**Kick-off: 7-inch FPV quadcopter**

Our customer films and inspects in woodland and old buildings. It runs its own fleet, trains its own pilots and pays for every repair. It wants 200 aircraft a year that a pilot can mend at the van.

**Flight**
- Hover for at least 18 minutes and land with a fifth of the charge left.
- On a charged pack, give 2.5 times its weight in thrust for two seconds.
- Weigh no more than 1,050 g ready to fly.
- Design each motor mount for 12.5 N upward.

**Size:** at most 500 mm each way over the turning propellers, and 150 mm high.

**Picture:** no propeller in a 90 degree wide view. The camera's upward tilt is set by hand over at least 15 degrees, and stays put under a 5 N knock on the lens.

**It must take the customer's stock of:**
- battery packs, 80 x 43.5 x 43.5 mm, 290 g, 14.4 V, 4 Ah, 70 A continuous and 140 A for 5 s, with XT60 plugs;
- cameras, 20 mm cube with M2 side holes;
- video transmitters, 33 x 33 mm, M2 holes on a 25.5 mm square, with two 120 mm antennas.

It also needs a 2.4 GHz control link and satellite positioning.

**Use and repair**
- Dry weather, 0 to 40 °C.
- Packs are changed without tools.
- A motor is changed without soldering.
- A light propeller strike should cost a blade at most.
- No motor wires where twigs can catch them.
- Landings must not load the cells.

**Money:** €650 for parts and assembly, and no more than €15,000 of tooling in all.

**Means:** we have an assembly and electronics bench, a paint booth and a small machine shop. Our regular suppliers do castings, composites, turning and milling, sheet work, rubber and foam, plastics moulding, several kinds of printing, and circuit boards.

**Design reasoning**

**What the flight targets ask for**

One 7-inch propeller at 14,000 rpm gives about 7 N and takes 0.09 N m. Four give 28 N, or 2.7 times the weight at the full 1,050 g. Endurance is harder. At that mass hover takes about 156 W, or 10.8 A, and 3.2 Ah lasts 17.7 minutes. So I aim for less than 1,000 g. My first budget is 810 g, but the pieces with their wiring add up to about 930 g, and I calculate with that.

**Decisions**

1. **Rotors wider apart than they are long.** The motors stand 270 mm apart across and 200 mm along.
   - A square with the same diagonal would put them 238 mm apart each way. Seen from the lens, the front propellers would then begin about 36 degrees off centre, inside the 90 degree view. Here they begin at 50 degrees at the worst tilt.
   - The 500 mm limit would allow a wider frame, but longer arms bend more.
   - Front and rear blade tips pass with 22 mm between them.

2. **One hollow nylon body.**
   - Carbon plates with bolted arms would be stiffer, but they leave the motor wires outside and shield the radios.
   - A moulded body would need several tools for its closed arms, which 200 a year and €15,000 will not carry.
   - Powder-printed PA12 needs no tool and makes the arms as closed ducts with 2 mm walls. The price is that a broken arm costs a body. That is more than a mend at the van, so I ask the buyer: may a broken arm send the aircraft to the workshop for a new body?

3. **Arms sized by stiffness.**
   - At the root, 12.5 N x 130 mm is 1.6 N m. On a section modulus of about 0.8 cm³ that is 2 MPa, which is little for printed PA12, as it breaks at about 45 MPa.
   - Deflection matters more: I estimate 0.7 to 0.8 mm at a pod under 7 N.
   - Two bulkheads and a vault over the battery tie the arms together, and ribs carry each arm's outer wall on to the vault.

4. **Battery in the belly.**
   - Strapped on top, the pack would cover the video transmitter, which needs air, and take the antennas' place.
   - Below, it lies in a well 82.5 x 46 mm. A cover slides on from the rear until a latch clicks, and two runners wedge the pack up into foam.
   - Front feet under the pods and two rear feet under the rear bulkhead are meant to carry a landing past the cells, but leave only 3 mm under the cover.

5. **Folding propellers.**
   - A bought one-piece propeller is cheaper, but it passes a strike on to the shaft and is thrown away whole.
   - Here each blade turns on a brass bush 12.5 mm from the axis and can swing 95 degrees either way.
   - The bush is 4.8 mm long and the blade's eye 4.5 mm thick, so the tight screw leaves the blade free.
   - Most of the tooling money goes here: 1,600 blades a year, plus spares, in glass-filled nylon and two hands.

6. **Direct-drive outrunners, 2506, 1,300 rpm/V.**

   | | Needed | Motor gives |
   |---|---|---|
   | Hover, about 8,000 rpm | 0.03 N m | 0.08 N m continuous |
   | Full thrust, 14,000 rpm | 0.09 N m | 0.14 N m peak |

   Full thrust is therefore for bursts. An aluminium ring under each pod's floor spreads the load of the four motor screws over the nylon.

7. **Current limited in time.** Four motors at 20 A and 1 A of electronics make 81 A. The XT60 bears 60 A continuously and 100 A for 10 s, and the pack 70 A continuously and 140 A for 5 s. The flight controller therefore throttles back to 60 A after 2 s. That still leaves each motor about 15 A, against 11 A continuous, so the motors need a time limit of their own, which I have yet to work out.

8. **Camera held by friction.** A wave washer presses a rubber ring on the cradle against the left cheek: 45 N x 7 mm x 0.8 is about 250 N mm, or 7 N at the lens. On the right the screw tightens on a bush, so the gap between the cheeks is not critical. Flats on the cradle stop it at 10 and 30 degrees.

9. **Antennas in a V.** Upright, the video antennas would reach 177 mm. Leaning outward, they end at 133 mm and pass over the rear propellers with some 10 mm between them. The satellite receiver has a shelf under the canopy's tail, away from the boards and radios.

**Wires and air**

- Three leads from each motor run inside the arm to an MR30 plug (30 A) in a foam sleeve at the duct's inner end. Slack on both sides lets the plug be drawn into the empty battery well.
- 12 AWG leads join the power socket to the speed controller.
- Each socket on the flight controller has its own number of ways, so no lead fits another's place.
- Air enters under the camera and chin, passes the pack and leaves through gills in the belly cover. Side windows cool the boards, and openings in the canopy cool the transmitter.

**How the pieces are made**

- Body, canopy, belly cover, top plate, antenna mount, camera cradle and lead covers: powder-printed PA12. Holes in the arms and pockets let the powder out. The first three are painted, the rest dyed black.
- Blades: injection moulded PA6-GF30.
- Hub bases and caps: milled 6061-T6, anodised.
- Pivot bushes: turned brass.
- Clamp rings: laser-cut 5052 sheet.
- Battery pad: laser-cut foam. Plug sleeves: die-cut foam.
- Speed and flight controllers: our own FR4 boards, assembled in panels.
- Bought: motors, camera, radios, antennas, pack, plugs, inserts, and screws with locking patches.

**Order of assembly**

1. Set the inserts and stick on the rear pads.
2. Draw each motor plug through its arm, screw the motor down with its clamp ring and snap in the lead cover.
3. Lower in the speed controller, soldered and tested with its capacitor and sockets. Mate the motor plugs in the well and push them into the ducts.
4. Add the flight controller on the same four shoulder screws.
5. Fit the antenna mount, then the top plate with its radios.
6. Fit the camera in its cradle, then the video antennas.
7. Slide the canopy on from the front, drive its three screws and screw on the control antennas.
8. Fit the foam pad, battery and belly cover.
9. Fit the propellers, and plug in the pack last.

**Service**

- A blade comes out after four M2 screws, all with one 1.5 mm key.
- For a motor, take out the pack, part its plug in the well, unsnap the lead cover and undo four M3 screws from below.

**Check against the brief**

| Target | Verdict |
|---|---|
| Hover 18 min, a fifth left | To be tested; 98 W at the shafts / 0.8 + 9 W is 9.1 A, so 21 min |
| Thrust 2.5 x weight for 2 s | To be tested; 28 N / 9.1 N is 3.1 |
| 1,050 g | To be weighed; about 930 g, over my own 810 g budget |
| 12.5 N at each motor | Strength met, about 2 MPa at the arm's root against 45 MPa; deflection to be tested |
| 500 x 500 x 150 mm | Met: 448 x 378 x 133 mm |
| 90 degree clear view | Met: 100 degrees at the worst tilt |
| Tilt 15 degrees, 5 N | Range met, 20 degrees; holding force to be tested, about 7 N |
| Customer's pack, camera, transmitter | Met at the sizes given: room of 81 x 46 x 44 mm for the pack and 20.3 mm for the camera, 25.5 mm holes for the transmitter, and seats for its two antennas. The pack has only 0.5 mm of play in height, so a batch must be measured before the well is final |
| Control link, positioning | Met: both receivers have their places |
| Pack without tools | Met: a finger frees the cover's latch, and the XT60 pulls out by hand |
| Motor without soldering | Met, if spare motors are kept with their plugs soldered on |
| Strike costs a blade | To be tested |
| No motor wires outside | Met: they run inside the arms and under the lead covers; the battery's own leads do loop round the tail |
| Landings spare the cells | Missed in woodland, to be tested on flat ground, where the arms over the front feet give: the belly cover clears the ground by 3 mm, so a stone can press on the pack. It needs longer feet, within the 17 mm of height still free, a floor stiff enough to pass that push to the body, and more room over the pack to rise into its foam; all three have to be worked out and drop-tested with a dummy pack, on stones and on the flat, and cost grams |
| 0 to 40 °C, dry | To be tested, above all the speed controller |
| €650 and €15,000 | Not costed; printing the large pieces and moulding only the blades saves tooling, but printing costs more per piece. I need prices for the printed body, the motors, the boards and the blade tools before release |

**Weak spots still open**

- Nylon arms are softer than carbon. I expect the lowest frame vibrations at 52 to 71 Hz and the next at about 117 and 154 Hz, on either side of hover at 133 Hz. Grommets and notch filters must be tuned for that.
- The speed controller loses about 15 W at 60 A and relies on the air of flight. It must not run at full load on a still bench. As overheating above a lithium pack can start a fire, the board needs a temperature sensor among its transistors, on which the flight controller throttles back towards hover current; the threshold has to be found by test, and may shorten hard climbs on hot days.

The model that follows still lacks the longer feet, the stiffer belly cover, the room over the pack and the temperature sensor. No aircraft goes out until all four are in and tested, the temperature limit and the motors' time limit are set and tested, and the buyer has said yes on broken arms; a no reopens decision 2.

design.py (build123d, millimetres) builds the pieces and their assembly, and ends with product, the parts list, where each made piece names the folder of its shop programs. Its other words: bodies: what moves as one, the first standing still; joins: how the copies of a body hold; joints: a tree, each at 0 in the pose drawn; after: joints that move first; holds_by: the pair that keeps a setting, or hand, or load; stops: copies that meet at the end of a range; cables: drawn only; order: each copy with the way it comes from, and how far; show: about six seconds of the product at work; comes_out: pulls right out; limbs: a latch, tab or flap that bends as part of its piece; yearly: how many are made in a year; spec: the ratings, loads, sizes and flows of such a product; drives: what moves each axis; balances: it walks, flies, swims or balances. Part 1 of 2:

FILE: design.py
"""Seven-inch FPV quadcopter: a one-piece nylon body, a slide-on canopy and four folding propellers. The nose points to -y, the aircraft's left to +x."""

import functools
import math

from build123d import *


# Rotor layout
MOTOR_X, MOTOR_Y = 135, 100
ARM_ANGLE = 39
SEAT_Z = 48  # motor seat in the pod
# name, side, end, sense (1: anticlockwise from above), angle of the hub, fold of each blade
ROTORS = [
    ("front right", -1, -1, 1, 130, (0, 0)),
    ("front left", 1, -1, -1, 50, (-24, 12)),
    ("rear left", 1, 1, 1, 122, (-6, 6)),
    ("rear right", -1, 1, -1, 45, (15, -10)),
]

# Hulls. A row is y, then the corners (x, z) of the half section from the keel up.
WALL = 2
SKIN = 1.2  # left behind a groove or seat that is sunk into a wall
SECTIONS = 20  # of each loft
TUB_ROWS = [
    (-54, (27, 18), (34, 24), (34, 37), (20, 49)),
    (-40, (29, 17), (37, 25), (37, 40), (22, 51)),
    (-20, (30, 17), (38, 26), (38, 41), (23, 52)),
    (0, (30, 17), (38, 26), (38, 41), (23, 52)),
    (22, (30, 17), (38, 27), (38, 41), (23, 52)),
    (45, (27, 19), (36.5, 29), (36.5, 41), (21, 52)),
    (66, (21, 25), (31, 33), (31, 42), (18, 51)),
    (84, (17, 29), (26, 34.5), (26, 42), (16, 48)),
]
TUB_RADII = (5, 6, 5, 5)
TUB_END_R = 3
HOUSE_ROWS = [
    (-88, (14, 24.7), (19.4, 48), (18.4, 74), (10, 81)),
    (-72, (17.7, 21.2), (22.4, 48), (20.4, 78), (10, 86)),
    (-54, (21.6, 19.2), (25.4, 47), (21.4, 81), (10, 90)),
    (-35, (23.6, 20), (27.4, 46), (21.9, 84), (10, 93)),
    (-16, (24, 22), (27.8, 46), (21.9, 85), (10, 93)),
    (3, (24, 24), (27.8, 46), (21.9, 85), (10, 93)),
    (22, (24, 26), (27.8, 46), (21.9, 85), (10, 93)),
    (47, (22, 30), (26, 46), (21, 85), (10, 93)),
    (76, (18, 36), (23, 48), (19, 85), (10, 93)),
]
HOUSE_RADII = (4, 30, 5, 5)
HOUSE_WALL = 2.5
CANOPY_ROWS = [
    (-103, (14, 26), (18, 46), (17.5, 66), (12, 71)),
    (-88, (16.5, 22), (22, 48), (21, 75), (14, 82)),
    (-72, (20, 18.5), (25, 48), (23, 79), (14, 89)),
    (-54, (24, 16.5), (28, 47), (24, 82), (14, 93)),
    (-35, (26, 16.5), (30, 46), (24.5, 85), (14, 95.5)),
    (-16, (26, 16.5), (30.5, 46), (24.5, 86), (14, 96)),
    (3, (26, 16.5), (30.5, 46), (24.5, 86), (14, 96)),
    (22, (26, 16.5), (30.5, 46), (25.5, 87), (17, 96)),
    (42, (26, 16.5), (31, 46), (28.5, 88), (20, 96.5)),
    (62, (26, 16.5), (29, 46), (26.5, 90), (20, 97)),
    (83, (24, 16.5), (27, 46), (24, 91), (18, 97.5)),
]
CANOPY_RADII = (6, 30, 7, 8)

# Body. Side outlines are corners (y, z, radius).
DECK_Z, RAIL_Z, CHIN_Z, BELLY_Z = 50, 71, 21.5, 16
HOUSE_SIDE = [(-85, CHIN_Z, 0), (-50, CHIN_Z, 0), (-50, 30, 0), (69, 40, 0), (69, 51, 1.5), (74, 53.5, 2.5), (73, 60.5, 5), (48, 68, 30), (26, RAIL_Z, 30), (-85, RAIL_Z, 3)]
SIDE_WINDOW = [(-47, 50.5, 7.5), (21, 50.5, 2), (23, 62, 2), (8, 66, 5), (-48, 66, 4)]
TAIL_VENT = ((37, 57), (62, 55), 4.5)  # from, to, width
CHEEK_GROOVES = [(((-49, 54), (-58, 51), 2.5), 23), (((-64, 32), (-71, 30), 2.5), 18.3)]  # slot, x of its floor
BAY_FRONT_Y, TAIL_WALL_Y, TAIL_Y = -52, 75, 80
TAIL_GAP = 35  # between the tail's two lobes
NOSE_FLOOR_Y = -69
BULKHEAD_POCKET = [(-45, CHIN_Z + WALL, 0), (-54, CHIN_Z + WALL, 1), (-54, 38.2, 3), (-61.5, 40, 1), (-58.6, DECK_Z - WALL, 1), (-45, DECK_Z - WALL, 0)]  # leaves one wall behind the camera
BULKHEAD_POCKET_HALF = 19.5
LEAD_SLOT = (20, 7, 24)  # in the deck for the motor leads and their sockets: x, width, length

# Arms. A level is: z at the root, z at the pod, half width at the root and the neck, pod radius, x of the flank, edge radius.
ARM_LEVELS = [
    (22.5, 33, 6, 4.5, 12.5, 29.5, 2.5),
    (31, 42, 10.5, 7.5, 16, 33.5, 5),
    (39.5, 49, 11, 8, 17.6, 33.5, 5),
    (46.5, 54, 5.5, 4, 17.3, 25, 0.8),
]
ARM_RUN, NECK_AT, POD_ARC = 130, 38, 118
ROOT_BLENDS = ((1, 14.5, 6), (-1, 7.5, 14))  # side, run along the flank, radius
ROOT_FILLET = 2.5
DUCT_FROM, DUCT_TO = 21, 140  # hollow of the arm
POD_BORE = 31.4
POD_FLOOR, POD_RELIEF, POD_PILOT_H = 3.2, 7, 1.5
CLAMP_D, CLAMP_T = 22.4, 1.5  # under the pod's floor; at 0.3 N m on each screw it presses the nylon with 6 MPa
# z, from, to, width, lean to the rear
FOOT_ROWS = [(0, 10, 14.4, 8.6, 5), (0.8, 9.2, 15.2, 10, 5), (28.5, 13.2, 21.3, 13, 2), (30.5, 13.2, 21.3, 13.2, 1.8), (32.5, 12.8, 20.5, 13.6, 1.6), (45.5, 9, 14, 16, 0)]
FOOT_EDGE_R = 1.5
COVER_Z, COVER_FROM, COVER_TO = 51, 16.2, 33
COVER_ROWS = [(COVER_FROM, 9, 4.4), (24, 6.6, 3.8), (COVER_TO, 4.6, 2)]  # from the motor's axis, width, height
LEAD_WAY = (12.8, 26, 6, 36)  # from, to, width, floor: the motor's plug passes it on edge
LEG_AT, LEG, LEG_HALF, LEG_BARB = 18, (3, 1.1, 11), 3.9, 0.6  # the cover's two snap legs: width, thickness, length
BARB_AT, BARB_SLOPE = 8.6, 0.35  # down the leg; the barb's back stands at 60 degrees, and lets go at some 8 N
MR30, MR30_PITCH, MR30_BODY, MR30_MOUTH = (12, 5.3), 3.5, 10, 4  # keyed three-pole plug
MR30_WALL, MR30_GRIP = 0.8, 0.05
MR30_AT, MR30_Z = 125, 35.2  # its halves meet here, from the motor's axis
SLEEVE_SIDE = [(-10.5, 4.7, 1.5), (-4.5, 9.1, 3), (3, 8.6, 3), (10.1, 4.9, 1.5)]  # foam round the plug, 0.5 larger all round than the duct's mouth
SLEEVE_T, SLEEVE_HOLE, SLEEVE_HOLE_R = 5, (11, 4.3), 1
SLEEVE_CORNERS = [(x, -y, radius) for x, y, radius in SLEEVE_SIDE] + SLEEVE_SIDE[::-1]

# Canopy
CANOPY_SIDE = [(-102, 12, 0), (-54.5, 12, 0), (-54.5, 34.5, 1), (-70, 25.5, 10), (-83, 27, 2), (-81, 60, 10), (-74, 66, 12), (-16, 75, 1.5),
               (-26.7, 49.3, 1), (-11, 49.3, 3), (20, 76, 1.5), (8, 85, 2), (-14, 85, 0), (-14, 86.5, 0), (44, 87.5, 0), (81, 91, 2), (81, 105, 0), (-87, 105, 0)]
SPINE_SLOT = [(16.5, -17, 1.5), (40, -17, 0), (40, 68, 0), (17.5, 20, 6)]  # in plan
SPINE_SLOT_Z = 85
CANOPY_LIP_R = 0.7
FEATHER_ANGLE, FEATHER_R = 58, 0.5  # an opening that runs out through the sloping shoulder would leave a feather edge: it is rounded
VENT_HALF = 3.5
# x of the row, the way the apex points, then y of the rear corner, the apex and the front corner
VENTS = [(-12.5, -1, -66, -74, -86), (-12.5, 1, -45, -56, -64), (-12.5, -1, -27, -34, -45),
         (-11, -1, 43, 36, 27), (-11, 1, 59, 51, 43), (-11, -1, 77, 70, 61),
         (0, 1, -29, -38, -46), (0, -1, -11, -18, -28), (0, 1, 8, -2, -9), (0, -1, 26, 19, 9), (0, 1, 43, 33, 27)]
CHIN_SCREWS = [(-11, -62), (11, -62)]
CHIN_PAD, CHIN_GRIP = 11, 2
LUG_Z, LUG_W, LUG_LENGTH = 90, 8, 6.5

# Fasteners: clearance holes, and heat-set inserts 4 long in holes of d + 1
CLEAR = {2: 2.4, 3: 3.4}
INSERT_LENGTH, INSERT_HOLE_DEPTH = 4, 5
BOSS = {2: 6.4, 3: 8}
LEAD_IN = 0.4
PLAY = 0.3  # round what lies in a printed pocket

# Battery: four 21700 cells two by two, with their monitor board on the rear end
PACK, PACK_R, PACK_Y, PACK_Z = (43.5, 80, 43.5), 10.5, 5, 6.5
PACK_PLAY, CELL_X = 0.5, 11.25
BALANCE_SOCKET, BALANCE_Z = (13, 4.5, 6), 28  # JST XH, five poles, sunk into the pack: width, height, depth
FOAM, FOAM_R = (20, 40, 4), 3  # in a pocket of the well's roof; the pack squeezes it by a third
FOAM_TOP = PACK_Z + PACK[2] + 2.7
POLE_X, POWER_Z, PACK_LEAD_Z = 3.6, 36, 10.5  # XT60: poles 7.2 apart
XT60, XT60_FLANGE, XT60_HOLES = (16, 8.2), (34, 12, 2.5), 25
XT60_BACK, XT60_CUP, XT60_MOUTH, XT60_GRIP = 12, 4.5, 7.5, 12

# Battery well: a vault between two bulkheads, which ties the four arms together
RIB, PLENUM = 1.6, 1.5  # ahead of the pack the air spreads into the gap round it
WELL_HALF, WELL_R, WELL_TOP = 23, 11, PACK_Z + PACK[2] + PACK_PLAY
WELL_FROM, WELL_TO = PACK_Y - PACK[1] / 2 - PACK_PLAY - PLENUM, PACK_Y + PACK[1] / 2 + PACK_PLAY
ARM_RIB_AT = 10.1  # from an arm's middle: its outer wall runs on to the well
NICHE, NICHE_Z = (43, 22), 34  # in each side of the well, where the fingers reach the motor plugs
AIR_HOLE, AIR_XS, AIR_ZS = 6, (-8, 0, 8), (10.5, 25, 40)  # they also let the powder out
NOSE_AIR_Z, POCKET_HOLE_Y = 32, 30

# Belly cover: it slides on from the rear, on two ledges, until its latch clicks
TRAY_HALF, TRAY_R, TRAY_Z, TRAY_FLOOR, TRAY_BACK = 24, 10, 3, 2, 2.4
TRAY_TOP, TRAY_TO = BELLY_Z - PLAY, WELL_TO + TRAY_BACK
FLANGE_HALF, FLANGE_T, LEDGE_T, LEDGE_HALF = 26.7, 2.4, 1.8, 28.5
RUNNER_W, RUNNER_RAMP = 3, 12
GILL_W, GILL_X, GILL_TOP, GILL_YS = 2.5, 15, 10.5, range(9, 40, 6)
LEAD_NOTCH = (13, 8)  # width, z of its floor
LATCH_X, LATCH_W, LATCH_T, LATCH_TO = 13, 10, 2, 80
CATCH_Y, CATCH_H, CATCH_RAMP, TOOTH_T, LATCH_SWING = 69, 1, 3.5, 3, 4

# Rear feet: they lead a landing into the rear bulkhead, past the battery
PAD_D, PAD_H = 8, 2.2
HEEL_X, HEEL_W = 29, 9
HEEL_ROWS = [(PAD_H, 46.5, 55.5), (32, 41, 55.5)]  # z, from, to
PADS = [(side * HEEL_X, sum(HEEL_ROWS[0][1:]) / 2) for side in (-1, 1)]

# Board stack on the 30.5 mm square
STACK = [(x * 30.5 / 2, y * 30.5 / 2) for y in (-1, 1) for x in (-1, 1)]
BOARD_T, BOARD_HOLE, BOARD_R = 1.6, 4, 3
ESC, FC = (41, -30, 36.5), (38, -25, 25)  # width, front edge, rear edge
GROMMET_D, GROMMET_LIP, SPACER_H = 6.5, 1.5, 3
SHOULDER, SHOULDER_THREAD, SHOULDER_HEAD = (3, 12), 3.8, (5, 2)  # the screw stops on its insert, with the grommets squeezed by 0.2
STACK_Z = WELL_TOP + 6
ESC_Z = STACK_Z + GROMMET_LIP
FC_Z = ESC_Z + BOARD_T + 2 * GROMMET_LIP + SPACER_H
PHASE_X, PHASE_YS = 18.3, (1.9, 5.7, 9.5)
POWER_PAD_X, POWER_PAD_Y = 4.5, 33
PHASE_HOLE, POWER_HOLE = 1.6, 3.75  # for 20 and 12 AWG
CAP_PADS = [(-16.6, -27), (-12, -27)]
FC_SOCKETS = {"controller": 0, "radio": 12, "satellite": -8, "video": 8.5, "usb": 7}  # x along the front and rear edges; for the USB socket, y along the left edge
BOOT_BUTTON = (0, -14.5)
SOCKET_H = 1.6  # of a JST SH plug's wires above the board
USB_Z, USB_ROOM = FC_Z - 1.6, (13.5, 7.5)  # room for the largest USB-C grip, 12.35 x 6.5
CAP_D, CAP_LENGTH, CAP_AT = 10, 16, (3, -44, DECK_Z + 5.5)

# Leads
POWER_LEAD_D, PHASE_BEND = 4.2, 5.4
WAVE, WAVE_FROM = 5.9, 33  # of a motor's leads in the duct: half height, and the first fold from the motor's axis
PHASE_LOOPS = [[(24, 4, 30), (31, 0.5, 39), (25, 7.5, 44)], [(29, 3, 25), (37.5, 1.5, 39), (22.5, 9.5, 42.5)], [(23.5, -1, 27), (43.5, 16.5, 35.5), (25.5, 9.5, 43)]]  # corners of each phase's loop under the deck

# Top plate and what it carries
PLATE_T, PLATE_HALF, PLATE_FROM, PLATE_TO = 2, 21, -52, 44
PLATE_SEAT_Z = 73
PLATE_Z = PLATE_SEAT_Z + PLATE_T
PLATE_SCREWS = [(x, y) for y in (-48, 40.5) for x in (-17.5, 17.5)]
PLATE_SLOTS = [(0, -33, 24, 11), (0, -22, 15, 19), (0, 5, 16, 24), (0, 31, 26, 14)]  # x, y, width, length
VTX, VTX_Y, VTX_EAR, VTX_LIFT = (33, 33, 8.5), 5, 4.5, 1.5
VTX_HOLES = [(x * 25.5 / 2, y * 25.5 / 2) for y in (-1, 1) for x in (-1, 1)]
RADIO, RADIO_Y = (18, 11, 3.5), -45.5

# Antennas
WHIP_FROM, WHIP_TO = Vector(7, 55.5, 55.5), Vector(89, 96, 124)
WHIP_D, WHIP_BALL, WHIP_SLEEVE, WHIP_SLEEVE_LENGTH = 4, 18, 6, 31
WHIP_COLLAR, WHIP_CAP, SEAM = (7, 2), 7.5, 0.3
STUB_FROM, STUB_TO = Vector(14.3, -27.4, 78), Vector(27.5, -3, 99.5)
STUB_D, STUB_START, STUB_FLUTES, STUB_FLUTE = 8.5, 7, 8, (0.8, 14)
SMA_D, SMA_PITCH, SMA_HEX, SMA_HEX_T, SMA_TO = 6.35, 25.4 / 36, 8, 2, 11.5  # SMA bulkhead jack, 1/4-36
SMA_TAIL, SMA_LUG_D, SMA_LUG_TO = (4, 4), 13, 4.5
SOCKET_WALL, WHIP_SEAT, PIGTAIL_HOLE = 1.6, 9, 4.4  # a u.FL plug, 2.8 across, drops straight through
ANTENNA_PLAY = 0.2  # round a video antenna's sleeve, for silicone adhesive that peels off again
MOUNT_T = 2
MOUNT_SCREWS = [(-14.5, 50.5), (14.5, 50.5), (-12.5, 76.5), (12.5, 76.5)]
POST_Y, POST_LENGTH, POST_TOP = 50, 6, 94
MOUNT_BLOCK = (19, 12, 12)
MOUNT_ARCH = (14, 3, 6)  # over the battery leads: width, depth, height
GPS, GPS_AT = (18, 18, 7), (12.5, 65.5, 82)  # on a shelf under the canopy's tail, far from the boards and radios

# Camera and cradle
PIVOT_Y, PIVOT_Z = -72, 55
TILT, TILT_LOW, TILT_HIGH = 10, 10, 30
CAMERA = 20  # a 20 mm micro camera with M2 side holes
BARREL_D, HOOD_D, LENS_D = 18, 24, 11
BARREL_TO, HOOD_FROM, HOOD_TO, LENS_AT = 28.5, 33, 36, 33.5
BARREL_GROOVES, BARREL_GROOVE = (23, 25, 27), (0.8, 0.4)
CRADLE_HALF, CRADLE_HIGH, CRADLE_STOP = 16.5, 12, 13
COLLAR_D, COLLAR_TO = 30, 17
CHEEK_SLOT, CHEEK_SEAT_X = ((PIVOT_Y, PIVOT_Z), (-57, 60), 6.5), 19
WAVE_WASHER = (2.2, 5, 0.5)  # as fitted; it draws the friction ring against the left cheek, which holds 250 N mm or 7 N on the lens
FRICTION_RING, FRICTION_SINK, FRICTION_GAP = (10, 18, 1), 0.7, 0.2
CRADLE_PLAY, BUSH_SINK = 0.6, 1.8  # the right cheek stands clear of the cradle, and carries it on a bush

# Motor 2506: 12 teeth, 14 magnets, two 684 bearings
BELL_D, MOTOR_H, MOTOR_BOSS = 30, 20.5, 13
RING_FROM, RING_TO, RIM_TO = 4.5, 15, 17
SPOKES, SPOKE_W = 6, 2.4
BASE_D, BASE_T, TUBE_D, TUBE_H = 26, 3.5, 11, 15
STATOR_D, STATOR_Z, STATOR_H, TEETH, MAGNETS = 25, 7, 6, 12, 14
BEARING, BEARING_ZS = (4, 9, 4), (2, 11)
MOTOR_HOLES = [(8 * math.cos(math.radians(a)), 8 * math.sin(math.radians(a))) for a in range(45, 360, 90)]  # M3 on a 16 mm circle
PILOT_D, PILOT_H = 3, 3

# Propeller 7 x 3.5, folding
PROP_D, PIVOT_R, HUB_SCREW_R = 178, 12.5, 4.5
HUB_R, EAR_R, HUB_BOSS_D = 7, 3.6, 13
HUB_BASE_T, HUB_CAP_T = 3.5, 1.5
CROWN_R, CROWN_WAIST_R, CROWN_H, CROWN_EDGE = 4.2, 5.5, 2.3, 0.4
HUB_HOLE, HUB_COUNTERBORE, HUB_COUNTERBORE_DEPTH = 2.2, 4.2, 2
BUSH_D, BUSH_H, BUSH_CHAMFER = 4, 4.8, 0.2
EYE_D, EYE_T, EYE_BORE, EYE_DRAFT = 11.2, 4.5, 4.2, 1  # the blade pulls 280 N at 14,000 rpm, which is 38 MPa at the side of the bore
# radius, leading edge, trailing edge, pitch angle, thickness at the edges, camber on top of it
BLADE_ROWS = [
    (PIVOT_R, 8, -8, 0, 2.6, 0.2), (17, 8.1, -8.1, 0, 2.6, 0.2), (21, 8.5, -8.9, 6, 1.8, 0.9), (26, 9.5, -10.3, 15, 0.9, 1.6),
    (33, 10.6, -11.4, 17, 0.7, 1.6), (43, 9.8, -11.2, 16, 0.7, 1.4), (57, 8.5, -10, 14, 0.6, 1.2), (73, 7, -8.4, 11, 0.6, 0.9),
    (PROP_D / 2, 5.2, -6.4, 9, 0.6, 0.6),
]
TIP_R = 3
FOLD, STOP_ANGLE, STOP_ROOT_R = 95, 40, 2  # folded so far either way, a shoulder of the root meets the hub's boss squarely
BLADE_Z = HUB_BASE_T + BUSH_H / 2
CAP_Z = HUB_BASE_T + BUSH_H

UP = (Align.CENTER, Align.CENTER, Align.MIN)
DOWN = (Align.CENTER, Align.CENTER, Align.MAX)


def sin(degrees):
    return math.sin(math.radians(degrees))


def cos(degrees):
    return math.cos(math.radians(degrees))


def flipped(point, side):
    """The point on the left (1) or right (-1) side."""
    x, y, z = point
    return Vector(side * x, y, z)


def aimed(start, end, side):
    """A plane at start whose z runs to end and whose x is level, on that side."""
    axis = flipped(end - start, side)
    return Plane(flipped(start, side), x_dir=Vector(0, 0, 1).cross(axis), z_dir=axis)


def arm_place(side, end, z=0):
    """On a motor's axis, with x pointing out along its arm."""
    return Location((side * MOTOR_X, end * MOTOR_Y, z), (0, 0, end * (ARM_ANGLE if side > 0 else 180 - ARM_ANGLE)))


def outline(corners):
    """A face through corners (u, v, radius)."""
    with BuildSketch() as sketch:
        Polygon(*[corner[:2] for corner in corners], align=None)
        for u, v, radius in corners:
            if radius:
                fillet(sketch.vertices().sort_by_distance((u, v, 0))[0], radius)
    return sketch.sketch


def slot(start, end, width):
    run = Vector(end) - Vector(start)
    with BuildSketch() as sketch:
        with Locations(Vector(start) + run / 2):
            SlotCenterToCenter(run.length, width, rotation=math.degrees(math.atan2(run.Y, run.X)))
    return sketch.sketch


def across(face, half=60):
    """A side outline drawn out to both sides."""
    with BuildPart() as prism:
        with BuildSketch(Plane.YZ):
            add(face)
        extrude(amount=half, both=True)
    return prism.part


def lengthwise(face, start, end):
    """A cross-section in x and z, drawn out along y."""
    with BuildPart() as prism:
        with BuildSketch(Plane.XZ.offset(-end)):
            add(face)
        extrude(amount=end - start)
    return prism.part


def symmetric(half):
    """A face through the corners (u, v, radius) of one side and their mirror images."""
    return outline(half + [(-u, v, radius) for u, v, radius in half[::-1]])


def even(rows, count):
    """Rows of numbers at even steps of the first, on smooth curves through the given rows that never overshoot them."""
    rates = [[(v - u) / (b[0] - a[0]) for u, v in zip(a, b)] for a, b in zip(rows, rows[1:])]
    slopes = [rates[0], *([2 * p * q / (p + q) if p * q > 0 else 0 for p, q in zip(a, b)] for a, b in zip(rates, rates[1:])), rates[-1]]
    steps = []
    for i in range(count):
        at = rows[0][0] + (rows[-1][0] - rows[0][0]) * i / (count - 1)
        k = max(j for j, row in enumerate(rows[:-1]) if row[0] <= at)
        h = rows[k + 1][0] - rows[k][0]
        t = (at - rows[k][0]) / h
        steps.append([(1 + 2 * t) * (1 - t) ** 2 * a + t * (1 - t) ** 2 * h * p + t * t * (3 - 2 * t) * b + t * t * (t - 1) * h * q
                      for a, b, p, q in zip(rows[k], rows[k + 1], slopes[k], slopes[k + 1])])
    return steps


def hull_section(y, half, radii, wall):
    """A convex outline across y with round corners, moved in by wall."""
    corners = [Vector(x, y, z) for x, z in half + [(-x, z) for x, z in half[::-1]]]
    arcs = []
    for before, here, after, radius in zip(corners[-1:] + corners, corners, corners[1:] + corners[:1], radii + radii[::-1]):
        a, b = (before - here).normalized(), (after - here).normalized()
        centre = here + (a + b) * (radius / a.cross(b).length)
        touch = [here + way * (centre - here).dot(way) for way in (a, b)]
        arcs.append([centre + (point - centre).normalized() * (radius - wall) for point in (touch[0], here, touch[1])])
    return Wire([edge for arc, following in zip(arcs, arcs[1:] + arcs[:1]) for edge in (Edge.make_three_point_arc(*arc), Edge.make_line(arc[2], following[0]))])


def hull(rows, radii, wall=0, count=SECTIONS):
    """A smooth solid along y through eight-sided sections with round corners; with wall, the room inside it."""
    flat = [(y, *(v for corner in half for v in corner)) for y, *half in rows]
    return Solid.make_loft([hull_section(y, list(zip(v[::2], v[1::2])), radii, wall) for y, *v in even(flat, count)])


def feather_edges(part):
    """The edges at which two faces meet as a thin wedge."""
    normals = {}
    for face in part.faces():
        for edge in face.edges():
            normals.setdefault(edge, []).append(face.normal_at(edge @ 0.5))
    return ShapeList(edge for edge, pair in normals.items() if 180 - pair[0].get_angle(pair[-1]) < FEATHER_ANGLE)


def insert_hole(d, depth=INSERT_HOLE_DEPTH):
    """The hole for a heat-set insert, from z = 0 down, with its lead-in."""
    r = (d + 1) / 2
    with BuildPart() as hole:
        with BuildSketch(Plane.XZ):
            Polygon((0, 0), (r + LEAD_IN, 0), (r, -LEAD_IN), (r, -depth), (0, -depth), align=None)
        revolve(axis=Axis.Z)
    return hole.part


def socket_room(d, depth, reach):
    """The seat for an antenna's sleeve, from z = 0 up, with its lead-in and the hole for its pigtail."""
    r, pigtail = (d + ANTENNA_PLAY) / 2, PIGTAIL_HOLE / 2
    with BuildPart() as room:
        with BuildSketch(Plane.XZ):
            Polygon((0, -reach), (pigtail, -reach), (pigtail, 0), (r, 0), (r, depth - LEAD_IN), (r + LEAD_IN, depth), (r + LEAD_IN, 2 * depth), (0, 2 * depth), align=None)
        revolve(axis=Axis.Z)
    return room.part


def upright(points, z):
    return [Location((x, y, z)) for x, y in points]


def hanging(points, z):
    return [Location((x, y, z), (180, 0, 0)) for x, y in points]


def rearward(xs, y, z):
    return [Location((x, y, z), (-90, 0, 0)) for x in xs]


POWER_SCREW_XS = (-XT60_HOLES / 2, XT60_HOLES / 2)
BODY_INSERTS_M3 = hanging(CHIN_SCREWS, CHIN_Z) + rearward(POWER_SCREW_XS, TAIL_Y, POWER_Z)
BODY_INSERTS_M2 = upright(PLATE_SCREWS, PLATE_SEAT_Z) + upright(MOUNT_SCREWS, DECK_Z) + upright(STACK, STACK_Z)
VTX_SCREWS = [(x, y + VTX_Y) for x, y in VTX_HOLES]
VTX_Z = PLATE_Z + VTX_LIFT


@functools.cache
def arm_skin():
    """An arm with its pod, on the motor's axis: four levels of one keyhole outline, blended into the body's flank."""
    along, inward = Vector(sin(ARM_ANGLE), cos(ARM_ANGLE)), Vector(-cos(ARM_ANGLE), sin(ARM_ANGLE))
    planes = [Plane((0, 0, pod_z), x_dir=(ARM_RUN, 0, pod_z - root_z), z_dir=(root_z - pod_z, 0, ARM_RUN)) for root_z, pod_z, *_ in ARM_LEVELS]
    with BuildPart() as arm:
        for plane, (_, _, root, neck, pod, flank, _) in zip(planes, ARM_LEVELS):
            with BuildSketch(plane):
                with BuildLine():
                    rim, ends = CenterArc((0, 0), pod, -POD_ARC, 2 * POD_ARC), []
                    for way, run, radius in ROOT_BLENDS:
                        corner = Vector((flank - MOTOR_X + way * root * sin(ARM_ANGLE)) / cos(ARM_ANGLE), way * root)
                        waist, at = Vector(-NECK_AT, way * neck), max(way, 0)
                        ends.append(corner + along * way * run)
                        FilletPolyline(waist, corner, ends[-1], radius=radius)
                        Spline(waist, rim @ at, tangents=((waist - corner).normalized(), -way * (rim % at)))
                    Polyline(ends[0], ends[0] + inward * 5, ends[1] + inward * 5, ends[1])
                make_face()
        loft(ruled=True)
        for plane, (*_, flank, radius) in zip(planes, ARM_LEVELS):
            level = arm.edges().filter_by(lambda e: all(abs(plane.to_local_coords(e @ t).Z) < 0.001 for t in (0, 0.5, 1)))
            fillet(level.filter_by(lambda e: MOTOR_X - e.center().dot(inward) > flank + 0.1), radius)
    return arm.part


@functools.cache
def foot():
    """The front left foot, with its knee."""
    with BuildPart() as leg:
        for z, inner, outer, width, lean in FOOT_ROWS:
            with BuildSketch(Plane.XY.offset(z)):
                with Locations(((inner + outer) / 2, lean)):
                    RectangleRounded(outer - inner, width, FOOT_EDGE_R)
        loft(ruled=True)
    return leg.part


def cover_plan(play=0):
    left = [(-at, width / 2 + play, 0) for at, width, _ in COVER_ROWS]
    left[0], left[-1] = (left[0][0] + 20 * play, *left[0][1:]), (left[-1][0] - play, left[-1][1], 1.5 + play)
    return outline(left + [(u, -v, radius) for u, v, radius in left[::-1]])


@functools.cache
def arm_room():
    """All that is hollow in an arm: the duct, the recesses for the motor and its clamp ring, the screw holes and the way of the leads."""
    rows = [(at, *[(neck + (root - neck) * (at - NECK_AT) / (ARM_RUN - NECK_AT), pod_z + (root_z - pod_z) * at / ARM_RUN) for root_z, pod_z, root, neck, *_ in ARM_LEVELS])
            for at in (DUCT_FROM, DUCT_TO)]
    start, end, width, floor = LEAD_WAY
    with BuildPart() as room:
        add(hull(rows, (3, 5, 5, 3), WALL, 2), rotation=(0, 0, 90))
        with Locations((0, 0, COVER_Z - SKIN)):  # the duct's roof is thicker under the cover's seat
            Box(2 * (COVER_TO + SKIN), 2 * ARM_LEVELS[2][3], 2 * WALL, align=UP, mode=Mode.SUBTRACT)
        with BuildSketch(Plane.XZ):
            clamp, relief, pilot, rim = CLAMP_D / 2 + PLAY, POD_RELIEF / 2, (BASE_D + PLAY) / 2, SEAT_Z + POD_PILOT_H
            Polygon((0, 30), (clamp, 30), (clamp, SEAT_Z - POD_FLOOR), (relief, SEAT_Z - POD_FLOOR), (relief, SEAT_Z), (pilot, SEAT_Z), (pilot, rim - LEAD_IN), (pilot + LEAD_IN, rim),
                    (POD_BORE / 2, rim), (POD_BORE / 2, 58), (0, 58), align=None)
        revolve(axis=Axis.Z)
        with Locations(*upright(MOTOR_HOLES, SEAT_Z)):
            Cylinder(CLEAR[3] / 2, POD_FLOOR, align=DOWN)
        with BuildSketch(Plane.XY.offset(floor)):
            with Locations((-(start + end) / 2, 0)):
                RectangleRounded(end - start, width, 0.5)
        extrude(amount=COVER_Z - floor)
        with BuildSketch(Plane.YZ.offset(-LEG_AT)):  # room for the cover's legs, undercut for their barbs
            side, catch = LEG_HALF + 0.1, COVER_Z - BARB_AT
            add(symmetric([(side + LEG_BARB, floor, 0), (side + LEG_BARB, catch - BARB_SLOPE, 0), (side, catch, 0), (side, COVER_Z, 0)]))
        extrude(amount=LEG[0] / 2 + PLAY, both=True)
        with BuildSketch(Plane.XY.offset(COVER_Z)):
            add(cover_plan(0.1))
        extrude(amount=6)
    return room.part


def nose_room():
    """The camera's room, in side outline. Its back wall leans to the middle of the tilt range, and stops the cradle."""
    lean = (TILT_LOW + TILT_HIGH) / 2
    wall = [(PIVOT_Y + CRADLE_STOP * cos(lean) + s * sin(lean), PIVOT_Z - CRADLE_STOP * sin(lean) + s * cos(lean)) for s in (-CRADLE_HIGH - 1, CRADLE_HIGH + 1)]
    floor = CHIN_Z + INSERT_HOLE_DEPTH + 1
    return outline([(-90, 10, 0), (NOSE_FLOOR_Y, 10, 0), (NOSE_FLOOR_Y, CHIN_Z + WALL, 0), (-66, floor, 0), (-56, floor, 2), (-56, wall[0][1] - 2, 2), (*wall[0], 0), (*wall[1], 0),
                    (BAY_FRONT_Y + 1, wall[1][1], 0), (BAY_FRONT_Y + 1, 100, 0), (-90, 100, 0)])


def usb_room():
    """The way of the USB plug through the left side."""
    with BuildPart() as room:
        with BuildSketch(Plane.YZ):
            with Locations((FC_SOCKETS["usb"], USB_Z)):
                RectangleRounded(*USB_ROOM, 0.5)
        extrude(amount=40)
    return room.part


def well_section(side=0, roof=0):
    """The vault over the battery, or with side and roof its outside."""
    return symmetric([(WELL_HALF + side, BELLY_Z, 0), (WELL_HALF + side, WELL_TOP + roof, WELL_R + roof)])


def tray_section(play=0):
    """The belly cover's outside, with its two flanges."""
    half, top, flange = TRAY_HALF + play, TRAY_TOP + play, FLANGE_HALF + play
    return symmetric([(half, TRAY_Z - play, TRAY_R + play), (half, TRAY_TOP - FLANGE_T, 0), (flange, TRAY_TOP - FLANGE_T, 0), (flange, top, 0)])


def tub_room():
    """The hollow under the deck, less two bulkheads and three ribs on each side."""
    under_deck = outline([(BAY_FRONT_Y, 0, 0), (TAIL_WALL_Y, 0, 0), (TAIL_WALL_Y, DECK_Z - WALL, 0), (BAY_FRONT_Y, DECK_Z - WALL, 0)])
    with BuildPart() as room:
        add(hull(TUB_ROWS, TUB_RADII, WALL) & across(under_deck))
        with BuildSketch():
            with Locations(arm_place(1, 1) * Pos(-ARM_RUN, ARM_RIB_AT)):
                Rectangle(30, RIB)
            mirror(about=Plane.XZ)
            mirror(about=Plane.YZ)
            with Locations(*[(0, y) for y in (WELL_FROM - RIB / 2, 0, WELL_TO + RIB / 2)]):
                Rectangle(80, RIB)
        extrude(amount=DECK_Z, mode=Mode.SUBTRACT)
    return room.part


@functools.cache
def make_body():
    house_room = hull(HOUSE_ROWS, HOUSE_RADII, HOUSE_WALL)
    left_arms = [arm_place(1, 1) * arm_skin(), arm_place(1, -1) * (arm_skin().mirror(Plane.XZ) + foot())]
    arms = left_arms + [arm.mirror(Plane.YZ) for arm in left_arms]
    front, rear, ledge_z = WELL_FROM - RIB, WELL_TO + RIB, TRAY_TOP - FLANGE_T - LEDGE_T
    with BuildPart() as tub:
        add(hull(TUB_ROWS, TUB_RADII))
        fillet(tub.faces().filter_by(Axis.Y).edges(), TUB_END_R)
    with BuildPart() as heel:
        for z, start, end in HEEL_ROWS:
            with BuildSketch(Plane.XY.offset(z)):
                with Locations((HEEL_X, (start + end) / 2)):
                    RectangleRounded(HEEL_W, end - start, FOOT_EDGE_R)
        loft()
        mirror(about=Plane.YZ)
    with BuildPart() as body:
        add(tub.part)
        for arm in arms:
            add(arm)
            fillet(body.edges(Select.NEW), ROOT_FILLET)
        add(hull(HOUSE_ROWS, HOUSE_RADII) & across(outline(HOUSE_SIDE)))

        # Ledges and front wall for the belly cover, the tooth for its latch, and the rear feet
        add(lengthwise(symmetric([(LEDGE_HALF, ledge_z, 1.5), (LEDGE_HALF, 24, 0)]), front, rear))
        add(lengthwise(tray_section(), front, WELL_FROM))
        add(heel.part)
        with BuildSketch(Plane.YZ.offset(LATCH_X)):
            tooth = CATCH_Y + 0.2
            Polygon((tooth, BELLY_Z), (tooth + TOOTH_T, BELLY_Z), (tooth + TOOTH_T + 1, 30), (tooth - 6, 30), (tooth, BELLY_Z + 2), align=None)
        extrude(amount=LATCH_W / 2, both=True)
        add(lengthwise(tray_section(PLAY), WELL_FROM, CATCH_Y), mode=Mode.SUBTRACT)

        # Hollow under the deck, board bay above it, camera room in the nose
        over_deck = outline([(BAY_FRONT_Y, DECK_Z, 0), (75, DECK_Z, 0), (75, 100, 0), (BAY_FRONT_Y, 100, 0)])
        add(tub_room(), mode=Mode.SUBTRACT)
        add(across(outline(BULKHEAD_POCKET), BULKHEAD_POCKET_HALF), mode=Mode.SUBTRACT)
        add(house_room & across(over_deck), mode=Mode.SUBTRACT)
        add(house_room & Pos((FRICTION_GAP - CRADLE_PLAY) / 2) * across(nose_room(), CRADLE_HALF + (FRICTION_GAP + CRADLE_PLAY) / 2), mode=Mode.SUBTRACT)
        with BuildSketch():  # the chin is open under the camera
            with Locations((0, NOSE_FLOOR_Y - 13)):
                RectangleRounded(2 * CRADLE_HALF - 4, 24, 3)
        extrude(amount=40, mode=Mode.SUBTRACT)
        with Locations(*[arm_place(side, end) for _, side, end, *_ in ROTORS]):
            add(arm_room(), mode=Mode.SUBTRACT)
        with BuildSketch():  # the battery plug stands out between the tail's lobes
            with Locations((0, TAIL_Y + 10)):
                RectangleRounded(TAIL_GAP, 20, 0.4)
        extrude(amount=DECK_Z + 1, mode=Mode.SUBTRACT)

        # A pad inside the bay backs each upper cheek groove
        (start, end, width), floor = CHEEK_GROOVES[0]
        for side in (1, -1):
            with BuildSketch(Plane.YZ.offset(side * floor)):
                add(slot(start, end, width + WALL))
            extrude(amount=-side * SKIN)

        # Openings in the flanks
        add(across(outline(SIDE_WINDOW)), mode=Mode.SUBTRACT)
        add(across(slot(*TAIL_VENT)), mode=Mode.SUBTRACT)
        add(usb_room(), mode=Mode.SUBTRACT)
        for side in (1, -1):
            for groove, floor in [(CHEEK_SLOT, CHEEK_SEAT_X), *CHEEK_GROOVES]:
                with BuildSketch(Plane.YZ.offset(side * floor)):
                    add(slot(*groove))
                extrude(amount=side * 8, mode=Mode.SUBTRACT)
            with Locations(aimed(WHIP_FROM, WHIP_TO, side).offset(WHIP_SEAT)):
                Cylinder(WHIP_SLEEVE / 2 + 0.6, WHIP_SLEEVE_LENGTH, align=UP, mode=Mode.SUBTRACT)
        with Locations((0, PIVOT_Y, PIVOT_Z)):
            Cylinder(CLEAR[2] / 2, 30, rotation=(0, 90, 0), align=UP, mode=Mode.SUBTRACT)
            Cylinder((BUSH_D + PLAY) / 2, 30, rotation=(0, -90, 0), align=UP, mode=Mode.SUBTRACT)

        # Bosses
        with Locations(*upright(STACK, DECK_Z)):
            Cylinder(BOSS[2] / 2, STACK_Z - DECK_Z, align=UP)
        with Locations(*upright(PLATE_SCREWS, DECK_Z)):
            Cylinder(BOSS[2] / 2, PLATE_SEAT_Z - DECK_Z, align=UP)
        with Locations(*upright(MOUNT_SCREWS, DECK_Z)):
            Cylinder(BOSS[2] / 2, INSERT_HOLE_DEPTH + 1, align=DOWN)
        with Locations((*CAP_AT[:2], DECK_Z)):  # the capacitor's saddle
            Box(CAP_LENGTH - 4, CAP_D, 3, align=UP)
        with Locations(CAP_AT):
            Cylinder(CAP_D / 2 + 0.05, CAP_LENGTH, rotation=(0, 90, 0), mode=Mode.SUBTRACT)

        # Battery well, with two stops for the pack and a pocket for its foam
        pocket = [size + 2 * PLAY for size in FOAM[:2]]
        add(lengthwise(well_section(RIB, WALL), front, rear))
        with BuildSketch(Plane.XY.offset(WELL_TOP)):
            RectangleRounded(*[size + 2 * RIB for size in pocket], FOAM_R + RIB)
        extrude(amount=FOAM_TOP + RIB - WELL_TOP)
        add(lengthwise(well_section(), WELL_FROM, WELL_TO), mode=Mode.SUBTRACT)
        with BuildSketch(Plane.XY.offset(FOAM_TOP)):
            RectangleRounded(*pocket, FOAM_R)
        extrude(amount=-FOAM[2], mode=Mode.SUBTRACT)
        for side in (1, -1):
            with BuildSketch(Plane.YZ.offset(side * (CELL_X + RUNNER_W / 2))):
                Polygon((WELL_FROM, PACK_Z + 2), (WELL_FROM + PLENUM, BELLY_Z), (WELL_FROM + PLENUM, WELL_TOP - 6), (WELL_FROM, WELL_TOP - 4), align=None)
            extrude(amount=RIB / 2, both=True)
        with Locations(*BODY_INSERTS_M3):
            add(insert_hole(3), mode=Mode.SUBTRACT)
        with Locations(*BODY_INSERTS_M2):
            add(insert_hole(2), mode=Mode.SUBTRACT)

        # Cooling air comes in under the camera and under the chin
        for y, zs in ((BAY_FRONT_Y, [NOSE_AIR_Z]), (WELL_FROM, AIR_ZS), (WELL_TO, AIR_ZS[2:])):
            with BuildSketch(Plane.XZ.offset(-y)):
                with Locations(*[(x, z) for x in AIR_XS for z in zs]):
                    Circle(AIR_HOLE / 2)
            extrude(amount=6, both=True, mode=Mode.SUBTRACT)
        with BuildSketch(Plane.YZ):
            with Locations((0, NICHE_Z)):
                RectangleRounded(*NICHE, 4)
                with GridLocations(2 * POCKET_HOLE_Y, 0, 2, 1):
                    Circle(AIR_HOLE / 2)
        extrude(amount=WELL_HALF + RIB + 0.2, both=True, mode=Mode.SUBTRACT)

        # Ways for cables. The speed controller comes down with all its leads on, and its socket slides into the tail's open slot
        with BuildSketch(Plane.XY.offset(MR30_Z)):
            with GridLocations(2 * LEAD_SLOT[0], 0, 2, 1):
                RectangleRounded(*LEAD_SLOT[1:], 1.5)
        extrude(amount=WELL_TOP + WALL - MR30_Z, mode=Mode.SUBTRACT)
        add(lengthwise(symmetric([(XT60[0] / 2 + PLAY, POWER_Z - XT60[1] / 2 - PLAY, 1), (XT60[0] / 2 + PLAY, DECK_Z + 1, 0)]), rear, TAIL_Y), mode=Mode.SUBTRACT)
        with BuildSketch(Plane.XZ.offset(-BAY_FRONT_Y)):
            with Locations((0, DECK_Z + 10)):
                RectangleRounded(8, 20, 1.5)
        extrude(amount=10, mode=Mode.SUBTRACT)
    return body.part


@functools.cache
def make_canopy():
    with BuildPart() as canopy:
        add(hull(CANOPY_ROWS, CANOPY_RADII))
        add(hull(CANOPY_ROWS, CANOPY_RADII, WALL), mode=Mode.SUBTRACT)
        add(across(outline(CANOPY_SIDE)), mode=Mode.INTERSECT)
        fillet(canopy.faces().filter_by(GeomType.PLANE).sort_by(Axis.Y)[0].edges(), CANOPY_LIP_R)
        with BuildSketch(Plane.XY.offset(SPINE_SLOT_Z)):
            add(outline(SPINE_SLOT))
            mirror(about=Plane.YZ)
        extrude(amount=20, mode=Mode.SUBTRACT)
        for side in (1, -1):
            with Locations(aimed(STUB_FROM, STUB_TO, side)):
                Cylinder(STUB_D / 2 + 0.5, 40, align=UP, mode=Mode.SUBTRACT)
        with BuildSketch(Plane.XY.offset(75)):
            for x, way, rear, apex, front in VENTS:
                add(outline([(x - way * VENT_HALF, rear, 0.3), (x + way * VENT_HALF, apex, 0.3), (x - way * VENT_HALF, front, 0.3)]))
        extrude(amount=30, mode=Mode.SUBTRACT)
        fillet(feather_edges(canopy.part).filter_by(lambda e: e.length > WALL), FEATHER_R)
        add(usb_room(), mode=Mode.SUBTRACT)

        # Pads in the chin and a lug under the tail
        with BuildPart(mode=Mode.PRIVATE) as pads:
            with Locations(*upright(CHIN_SCREWS, CHIN_Z)):
                Cylinder(CHIN_PAD / 2, 8, align=DOWN)
            with Locations((0, POST_Y - LUG_LENGTH / 2, LUG_Z - LUG_W / 2)):
                Box(LUG_W, LUG_LENGTH, 15, align=UP)
            add(hull(CANOPY_ROWS, CANOPY_RADII, WALL / 2), mode=Mode.INTERSECT)
        add(pads.part)
        with Locations(*upright(CHIN_SCREWS, CHIN_Z)):
            Cylinder(CLEAR[3] / 2, CHIN_GRIP, align=DOWN, mode=Mode.SUBTRACT)
        with Locations(*upright(CHIN_SCREWS, CHIN_Z - CHIN_GRIP)):
            Cylinder(3.2, 8, align=DOWN, mode=Mode.SUBTRACT)
        with Locations(*rearward([0], POST_Y, LUG_Z)):
            add(insert_hole(3), mode=Mode.SUBTRACT)
    return canopy.part


def make_belly_cover():
    """Shuts the battery in. Its runners wedge the pack up into the foam, and keep it off the floor."""
    inside, floor, catch = TRAY_HALF - RIB, TRAY_Z + TRAY_FLOOR, BELLY_Z + CATCH_H
    with BuildPart() as cover:
        add(lengthwise(tray_section(), WELL_FROM, TRAY_TO))
        chamfer(cover.faces().sort_by(Axis.Y)[0].edges().filter_by(lambda e: abs(e.center().X) > TRAY_HALF or e.center().Z > TRAY_TOP - 0.1), 0.8)
        add(lengthwise(symmetric([(inside, floor, TRAY_R - RIB), (inside, BELLY_Z, 0)]), WELL_FROM, WELL_TO), mode=Mode.SUBTRACT)
        for side in (1, -1):
            with BuildSketch(Plane.YZ.offset(side * CELL_X)):
                Polygon((WELL_FROM, floor), (WELL_TO, floor), (WELL_TO, PACK_Z), (WELL_FROM + RUNNER_RAMP, PACK_Z), align=None)
            extrude(amount=RUNNER_W / 2, both=True)
            with BuildSketch(Plane.YZ.offset(side * GILL_X)):  # gills let the cooling air out
                with Locations(*[(y, GILL_TOP / 2) for y in GILL_YS]):
                    SlotOverall(GILL_TOP, GILL_W, rotation=90)
            extrude(amount=side * TRAY_HALF, mode=Mode.SUBTRACT)
        add(lengthwise(symmetric([(LEAD_NOTCH[0] / 2, LEAD_NOTCH[1], 2), (LEAD_NOTCH[0] / 2, BELLY_Z, 0)]), WELL_TO, TRAY_TO), mode=Mode.SUBTRACT)

        # The latch: a finger draws its tip down by 2 mm, with 3 N, and pulls the cover off
        with BuildSketch(Plane.YZ.offset(LATCH_X)):
            under = TRAY_TOP - LATCH_T
            add(outline([(TRAY_TO, under, 0), (LATCH_TO, under, 0.8), (LATCH_TO, catch, 0.6), (LATCH_TO - 1.5, catch, 0.6), (LATCH_TO - 1.5, TRAY_TOP, 0),
                         (CATCH_Y, TRAY_TOP, 0), (CATCH_Y, catch, 0), (CATCH_Y - 0.8, catch, 0), (CATCH_Y - 0.8 - CATCH_RAMP, TRAY_TOP, 0), (TRAY_TO, TRAY_TOP, 0)]))
        extrude(amount=LATCH_W / 2, both=True)
        fillet(cover.edges().filter_by(Axis.X).sort_by_distance((LATCH_X, TRAY_TO, under))[0], 1)
    return cover.part


def make_battery_pad():
    """Foam between the battery and the deck."""
    with BuildPart() as pad:
        with BuildSketch():
            RectangleRounded(*FOAM[:2], FOAM_R)
        extrude(amount=FOAM[2])
    return pad.part


def make_plug_sleeve():
    """Foam that holds a motor's plug still in the duct's mouth."""
    with BuildPart() as sleeve:
        with BuildSketch():
            add(outline(SLEEVE_CORNERS))
            RectangleRounded(*SLEEVE_HOLE, SLEEVE_HOLE_R, mode=Mode.SUBTRACT)
        extrude(amount=SLEEVE_T)
    return sleeve.part


def make_clamp_ring():
    """Spreads the load of a motor's four screws over the pod's floor."""
    with BuildPart() as clamp:
        with BuildSketch():
            Circle(CLAMP_D / 2)
            Circle(POD_RELIEF / 2, mode=Mode.SUBTRACT)
            with Locations(*MOTOR_HOLES):
                Circle(CLEAR[3] / 2, mode=Mode.SUBTRACT)
        extrude(amount=CLAMP_T)
    return clamp.part


def make_top_plate():
    """Closes the board bay, and carries the radios and the jacks of the two control antennas."""
    with BuildPart() as plate:
        with BuildSketch(Plane.XY.offset(PLATE_SEAT_Z)):
            with Locations((0, (PLATE_FROM + PLATE_TO) / 2)):
                RectangleRounded(2 * PLATE_HALF, PLATE_TO - PLATE_FROM, 4)
            for x, y, width, length in PLATE_SLOTS:
                with Locations((x, y)):
                    RectangleRounded(width, length, 3, mode=Mode.SUBTRACT)
            with Locations(*PLATE_SCREWS):
                Circle(CLEAR[2] / 2, mode=Mode.SUBTRACT)
        extrude(amount=PLATE_T)
        with BuildSketch(Plane.XY.offset(PLATE_SEAT_Z)):  # a rib under each edge, between the posts
            (_, front), *_, (_, rear) = PLATE_SCREWS
            with Locations(*[(side * (PLATE_HALF - WALL / 2), (front + rear) / 2) for side in (1, -1)]):
                Rectangle(WALL, rear - front - BOSS[2] - 1)
        extrude(amount=-RIB)
        with Locations(*upright(VTX_SCREWS, VTX_Z)):
            Cylinder(BOSS[2] / 2, INSERT_LENGTH + 0.5, align=DOWN)
            add(insert_hole(2), mode=Mode.SUBTRACT)
        for side in (1, -1):  # a lug for each antenna jack; its six-sided pocket stops the jack from turning
            seat = aimed(STUB_FROM, STUB_TO, side)
            with BuildPart(mode=Mode.PRIVATE) as lug:
                with BuildSketch(seat):
                    Circle(SMA_LUG_D / 2)
                    Polygon((-SMA_LUG_D / 2, 0), (-1, -SMA_LUG_D), (1, -SMA_LUG_D), (SMA_LUG_D / 2, 0), align=None)
                extrude(amount=SMA_LUG_TO)
                split(bisect_by=Plane.XY.offset(PLATE_Z - 1))
            add(lug.part)
            with BuildSketch(seat.offset(SMA_HEX_T)):
                RegularPolygon(SMA_HEX / 2 + PLAY, 6, major_radius=False)
            extrude(amount=-24, mode=Mode.SUBTRACT)
            with Locations(seat):
                Cylinder((SMA_D + PLAY) / 2, SMA_TO, align=UP, mode=Mode.SUBTRACT)
    return plate.part

def make_antenna_mount():
    """Holds the two video antennas in a V and shuts the tail's slot; its post carries the canopy's tail and the satellite receiver."""
    (front_x, front_y), (rear_x, rear_y) = MOUNT_SCREWS[1], MOUNT_SCREWS[3]
    ear = BOSS[2] / 2
    with BuildPart() as mount:
        with BuildSketch(Plane.XY.offset(DECK_Z)):
            add(symmetric([(MOUNT_ARCH[0] / 2, POST_Y, 0), (MOUNT_ARCH[0] / 2, front_y - ear, 1), (front_x + ear, front_y - ear, 3), (rear_x + ear, rear_y + ear, 3)]))
            with Locations(*MOUNT_SCREWS):
                Circle(CLEAR[2] / 2, mode=Mode.SUBTRACT)
        extrude(amount=MOUNT_T)
        with BuildSketch(Plane.XY.offset(DECK_Z)):
            with Locations((0, POST_Y + MOUNT_BLOCK[1] / 2)):
                RectangleRounded(*MOUNT_BLOCK[:2], 2)
        extrude(amount=MOUNT_BLOCK[2])
        fillet(mount.faces().sort_by(Axis.Z)[-1].edges(), 1.5)
        with BuildSketch(Plane.XY.offset(DECK_Z)):
            with Locations((0, POST_Y + POST_LENGTH / 2)):
                RectangleRounded(LUG_W, POST_LENGTH, 1)
        extrude(amount=POST_TOP - DECK_Z)
        with Locations((0, POST_Y, LUG_Z)):
            Cylinder(CLEAR[3] / 2, 20, rotation=(90, 0, 0), mode=Mode.SUBTRACT)
        with Locations((0, rear_y, DECK_Z)):  # this tongue fills the slot over the power socket
            Box(XT60[0], 3, DECK_Z - POWER_Z - XT60[1] / 2 - PLAY, align=DOWN)

        # Shelf for the satellite receiver, on a gusset
        x, y, z = GPS_AT
        left, right, back = x + GPS[0] / 2, x - GPS[0] / 2, y + GPS[1] / 2 - 1
        with BuildSketch(Plane.XY.offset(z)):
            post = POST_Y + POST_LENGTH - 2
            add(outline([(-2, post, 0), (2, POST_Y, 0), (right + 6, post, 0), (left, post, 2), (left, back, 2), (right, back, 2)]))
        extrude(amount=-MOUNT_T)
        with BuildSketch(Plane((0, post - 1, z - MOUNT_T), x_dir=(1, 1, 0), z_dir=(1, -1, 0))):
            Polygon((0, 0), (0, -14), (22, 0), align=None)
        extrude(amount=RIB / 2, both=True)

        seats = [aimed(WHIP_FROM, WHIP_TO, side) for side in (1, -1)]
        with Locations(*seats):
            Cylinder(WHIP_SLEEVE / 2 + SOCKET_WALL, WHIP_SEAT, align=UP)
            add(socket_room(WHIP_SLEEVE, WHIP_SEAT, 12), mode=Mode.SUBTRACT)
        width, depth, height = MOUNT_ARCH  # the battery leads rise under it, and the pigtails leave between them
        add(lengthwise(symmetric([(width / 2, DECK_Z, 0), (width / 2, DECK_Z + height, 2)]), POST_Y - 1, POST_Y + depth), mode=Mode.SUBTRACT)
    return mount.part


def make_camera_cradle():
    """One of two equal halves. Its back has a flat for each end of the tilt range."""
    swing, pocket = (TILT_HIGH - TILT_LOW) / 2, CAMERA / 2 + PLAY / 2
    back = lambda z: (CRADLE_STOP - z * sin(swing)) / cos(swing)
    with BuildPart() as cradle:
        with BuildSketch(Plane.YZ):
            half = [(back(3.5), 3.5, 0), (back(CRADLE_HIGH), CRADLE_HIGH, 0.5), (-pocket - 1, CRADLE_HIGH, 2)]
            add(outline(half + [(y, -z, radius) for y, z, radius in half[::-1]]))
        extrude(amount=CRADLE_HALF)
        chamfer(cradle.faces().sort_by(Axis.X)[-1].edges(), LEAD_IN)
        with BuildSketch(Plane.XZ.offset(pocket)):
            Circle(COLLAR_D / 2)
        extrude(amount=COLLAR_TO - pocket)
        fillet(cradle.faces().sort_by(Axis.Y)[0].edges(), 1.5)
        with BuildSketch(Plane.XZ.offset(pocket)):
            RectangleRounded(CAMERA, 2 * pocket, 1)
        extrude(amount=-30, mode=Mode.SUBTRACT)
        Cylinder(BARREL_D / 2 + PLAY, 40, rotation=(90, 0, 0), mode=Mode.SUBTRACT)
        Cylinder(CLEAR[2] / 2, 40, rotation=(0, 90, 0), mode=Mode.SUBTRACT)
        with BuildSketch(Plane.YZ.offset(CRADLE_HALF)):  # groove for the friction ring
            Circle(FRICTION_RING[1] / 2 + PLAY)
            Circle(FRICTION_RING[0] / 2 - 0.1, mode=Mode.SUBTRACT)
        extrude(amount=-FRICTION_SINK, mode=Mode.SUBTRACT)
        with Locations((CRADLE_HALF, 0, 0)):  # seat of the bush
            Cylinder(BUSH_D / 2 + PLAY, 2 * BUSH_SINK, rotation=(0, 90, 0), mode=Mode.SUBTRACT)
        split(bisect_by=Plane.YZ.offset(PLAY / 2))
    return cradle.part


def make_lead_cover():
    """Covers a motor's leads where they go down into the arm. It snaps in, and a fingernail lifts it out."""
    with BuildPart() as cover:
        for at, width, height in COVER_ROWS:
            with BuildSketch(Plane.YZ.offset(-at)):
                with Locations((0, height / 2)):
                    Ellipse(width / 2 + 0.6, height / 2)
        loft()
        with BuildSketch():
            add(cover_plan())
        extrude(amount=1.6)
        with BuildSketch():
            add(cover_plan())
        extrude(amount=10, mode=Mode.INTERSECT)
        with BuildSketch(Plane.YZ.offset(-LEG_AT)):  # two legs, their barbs sloped both ways
            width, thickness, length = LEG
            inner = LEG_HALF - thickness
            Polygon((inner, 0), (inner, -length), (LEG_HALF - 0.1, -length), (LEG_HALF + LEG_BARB, -BARB_AT - BARB_SLOPE), (LEG_HALF, -BARB_AT), (LEG_HALF, 0), align=None)
            mirror(about=Plane.YZ)
        extrude(amount=width / 2, both=True)
    return cover.part


def blade_point(y, z, pitch):
    """A point of a blade's section, pitched about the blade's axis."""
    return (y * cos(pitch) - z * sin(pitch), y * sin(pitch) + z * cos(pitch))


def blade_chord(lead, trail, pitch, camber):
    """The middles of a section's two edges."""
    return [Vector(blade_point(y, -camber / 2, pitch)) for y in (lead, trail)]


def blade_section(radius, lead, trail, pitch, edge, camber):
    """A flat-bottomed aerofoil with a land at each edge."""
    front, rear = blade_chord(lead, trail, pitch, camber)
    land, rise = Vector(0, edge / 2), Vector(blade_point(0, camber, pitch))
    with BuildLine() as section:
        Polyline(front + land, front - land, rear - land, rear + land)
        Bezier(rear + land, rear + (front - rear) * 0.55 + land + rise, rear + (front - rear) * 0.9 + land + rise * 1.6, front + land)
    return Plane.YZ.offset(radius - PIVOT_R) * section.wire()


@functools.cache
def make_blade_ccw():
    """Along +x from its pivot, with the leading edge at +y."""
    boss = Vector(-cos(FOLD), sin(FOLD)) * PIVOT_R  # where the hub's middle lies when the blade is folded
    along = Vector(cos(STOP_ANGLE), sin(STOP_ANGLE))
    touch = boss + Vector(along.Y, -along.X) * HUB_BOSS_D / 2
    neck, shoulder = touch - along * (touch.X / along.X), touch + along * 8
    _, lead, trail, *_ = BLADE_ROWS[-1]
    tip = PROP_D / 2 - PIVOT_R
    with BuildSketch() as plan:  # trims the loft: the two shoulders at the root, and the tip's corners
        add(outline([(0, neck.Y, 0), (shoulder.X, shoulder.Y, 0), (tip / 2, 16, 0), (tip, lead + 0.3, TIP_R), (tip, trail - 0.3, TIP_R), (tip / 2, -16, 0), (shoulder.X, -shoulder.Y, 0), (0, -neck.Y, 0)]))
        Circle(EYE_D / 2 - 0.2)
        fillet(plan.vertices().filter_by_position(Axis.X, 0.1, EYE_D / 2), STOP_ROOT_R)
    with BuildPart() as blade:
        add(Solid.make_loft([blade_section(*row) for row in even(BLADE_ROWS, SECTIONS)]))
        extrude(plan.sketch, amount=10, both=True, mode=Mode.INTERSECT)
        with BuildSketch():
            Circle(EYE_D / 2)
        extrude(amount=EYE_T / 2, both=True, taper=EYE_DRAFT)
        Hole(EYE_BORE / 2)
    return blade.part


@functools.cache
def make_blade_cw():
    with BuildPart() as blade:
        add(make_blade_ccw())
        mirror(about=Plane.XZ, mode=Mode.REPLACE)
    return blade.part


HUB_FLANK = math.degrees(math.acos((HUB_R - EAR_R) / PIVOT_R))  # where the straight flanks touch the hub's circles


def hub_plan():
    """A round middle and two round ears, joined by straight flanks."""
    c, s = cos(HUB_FLANK), sin(HUB_FLANK)
    with BuildSketch() as plan:
        with BuildLine():
            for way in (1, -1):
                middle = CenterArc((0, 0), HUB_R, 90 * way + HUB_FLANK - 90, 180 - 2 * HUB_FLANK)
                ear = CenterArc((way * PIVOT_R, 0), EAR_R, 90 - 90 * way - HUB_FLANK, 2 * HUB_FLANK)
                Line(ear @ 1, middle @ 0)
                Line(middle @ 1, (-way * (PIVOT_R + EAR_R * c), way * EAR_R * s))
        make_face()
    return plan.sketch


def make_hub_base():
    with BuildPart() as base:
        with BuildSketch():
            add(hub_plan())
        extrude(amount=HUB_BASE_T)
        Cylinder(HUB_BOSS_D / 2, CAP_Z, align=UP)
        Hole(PILOT_D / 2)
        with GridLocations(2 * HUB_SCREW_R, 0, 2, 1):
            Hole(HUB_HOLE / 2)
        with GridLocations(2 * PIVOT_R, 0, 2, 1):
            Hole(2 / 2)  # tapped M2
    return base.part


CROWN_WAIST_Y = math.sqrt((CROWN_R + CROWN_WAIST_R) ** 2 - HUB_SCREW_R**2)  # centre of the hollow between the crown's two bosses


def make_hub_cap():
    with BuildPart() as cap:
        with BuildSketch():
            add(hub_plan())
        extrude(amount=HUB_CAP_T)
        with BuildSketch(Plane.XY.offset(HUB_CAP_T)):
            Rectangle(2 * HUB_SCREW_R * CROWN_WAIST_R / (CROWN_R + CROWN_WAIST_R), 2 * CROWN_WAIST_Y)
            with GridLocations(0, 2 * CROWN_WAIST_Y, 1, 2):
                Circle(CROWN_WAIST_R, mode=Mode.SUBTRACT)
            with GridLocations(2 * HUB_SCREW_R, 0, 2, 1):
                Circle(CROWN_R)
        extrude(amount=CROWN_H)
        chamfer(cap.faces().sort_by(Axis.Z)[-1].edges(), CROWN_EDGE)
        with Locations((0, 0, HUB_CAP_T + CROWN_H)):
            with GridLocations(2 * HUB_SCREW_R, 0, 2, 1):
                CounterBoreHole(HUB_HOLE / 2, HUB_COUNTERBORE / 2, HUB_COUNTERBORE_DEPTH)
        with GridLocations(2 * PIVOT_R, 0, 2, 1):
            Hole(HUB_HOLE / 2)
    return cap.part


def make_pivot_bush():
    """A screw tightens on it, so that a blade, or the camera in its right cheek, stays free."""
    with BuildPart() as bush:
        Cylinder(BUSH_D / 2, BUSH_H, align=UP)
        chamfer(bush.faces().sort_by(Axis.Z)[-1].edges(), BUSH_CHAMFER)
        Hole(HUB_HOLE / 2)
    return bush.part
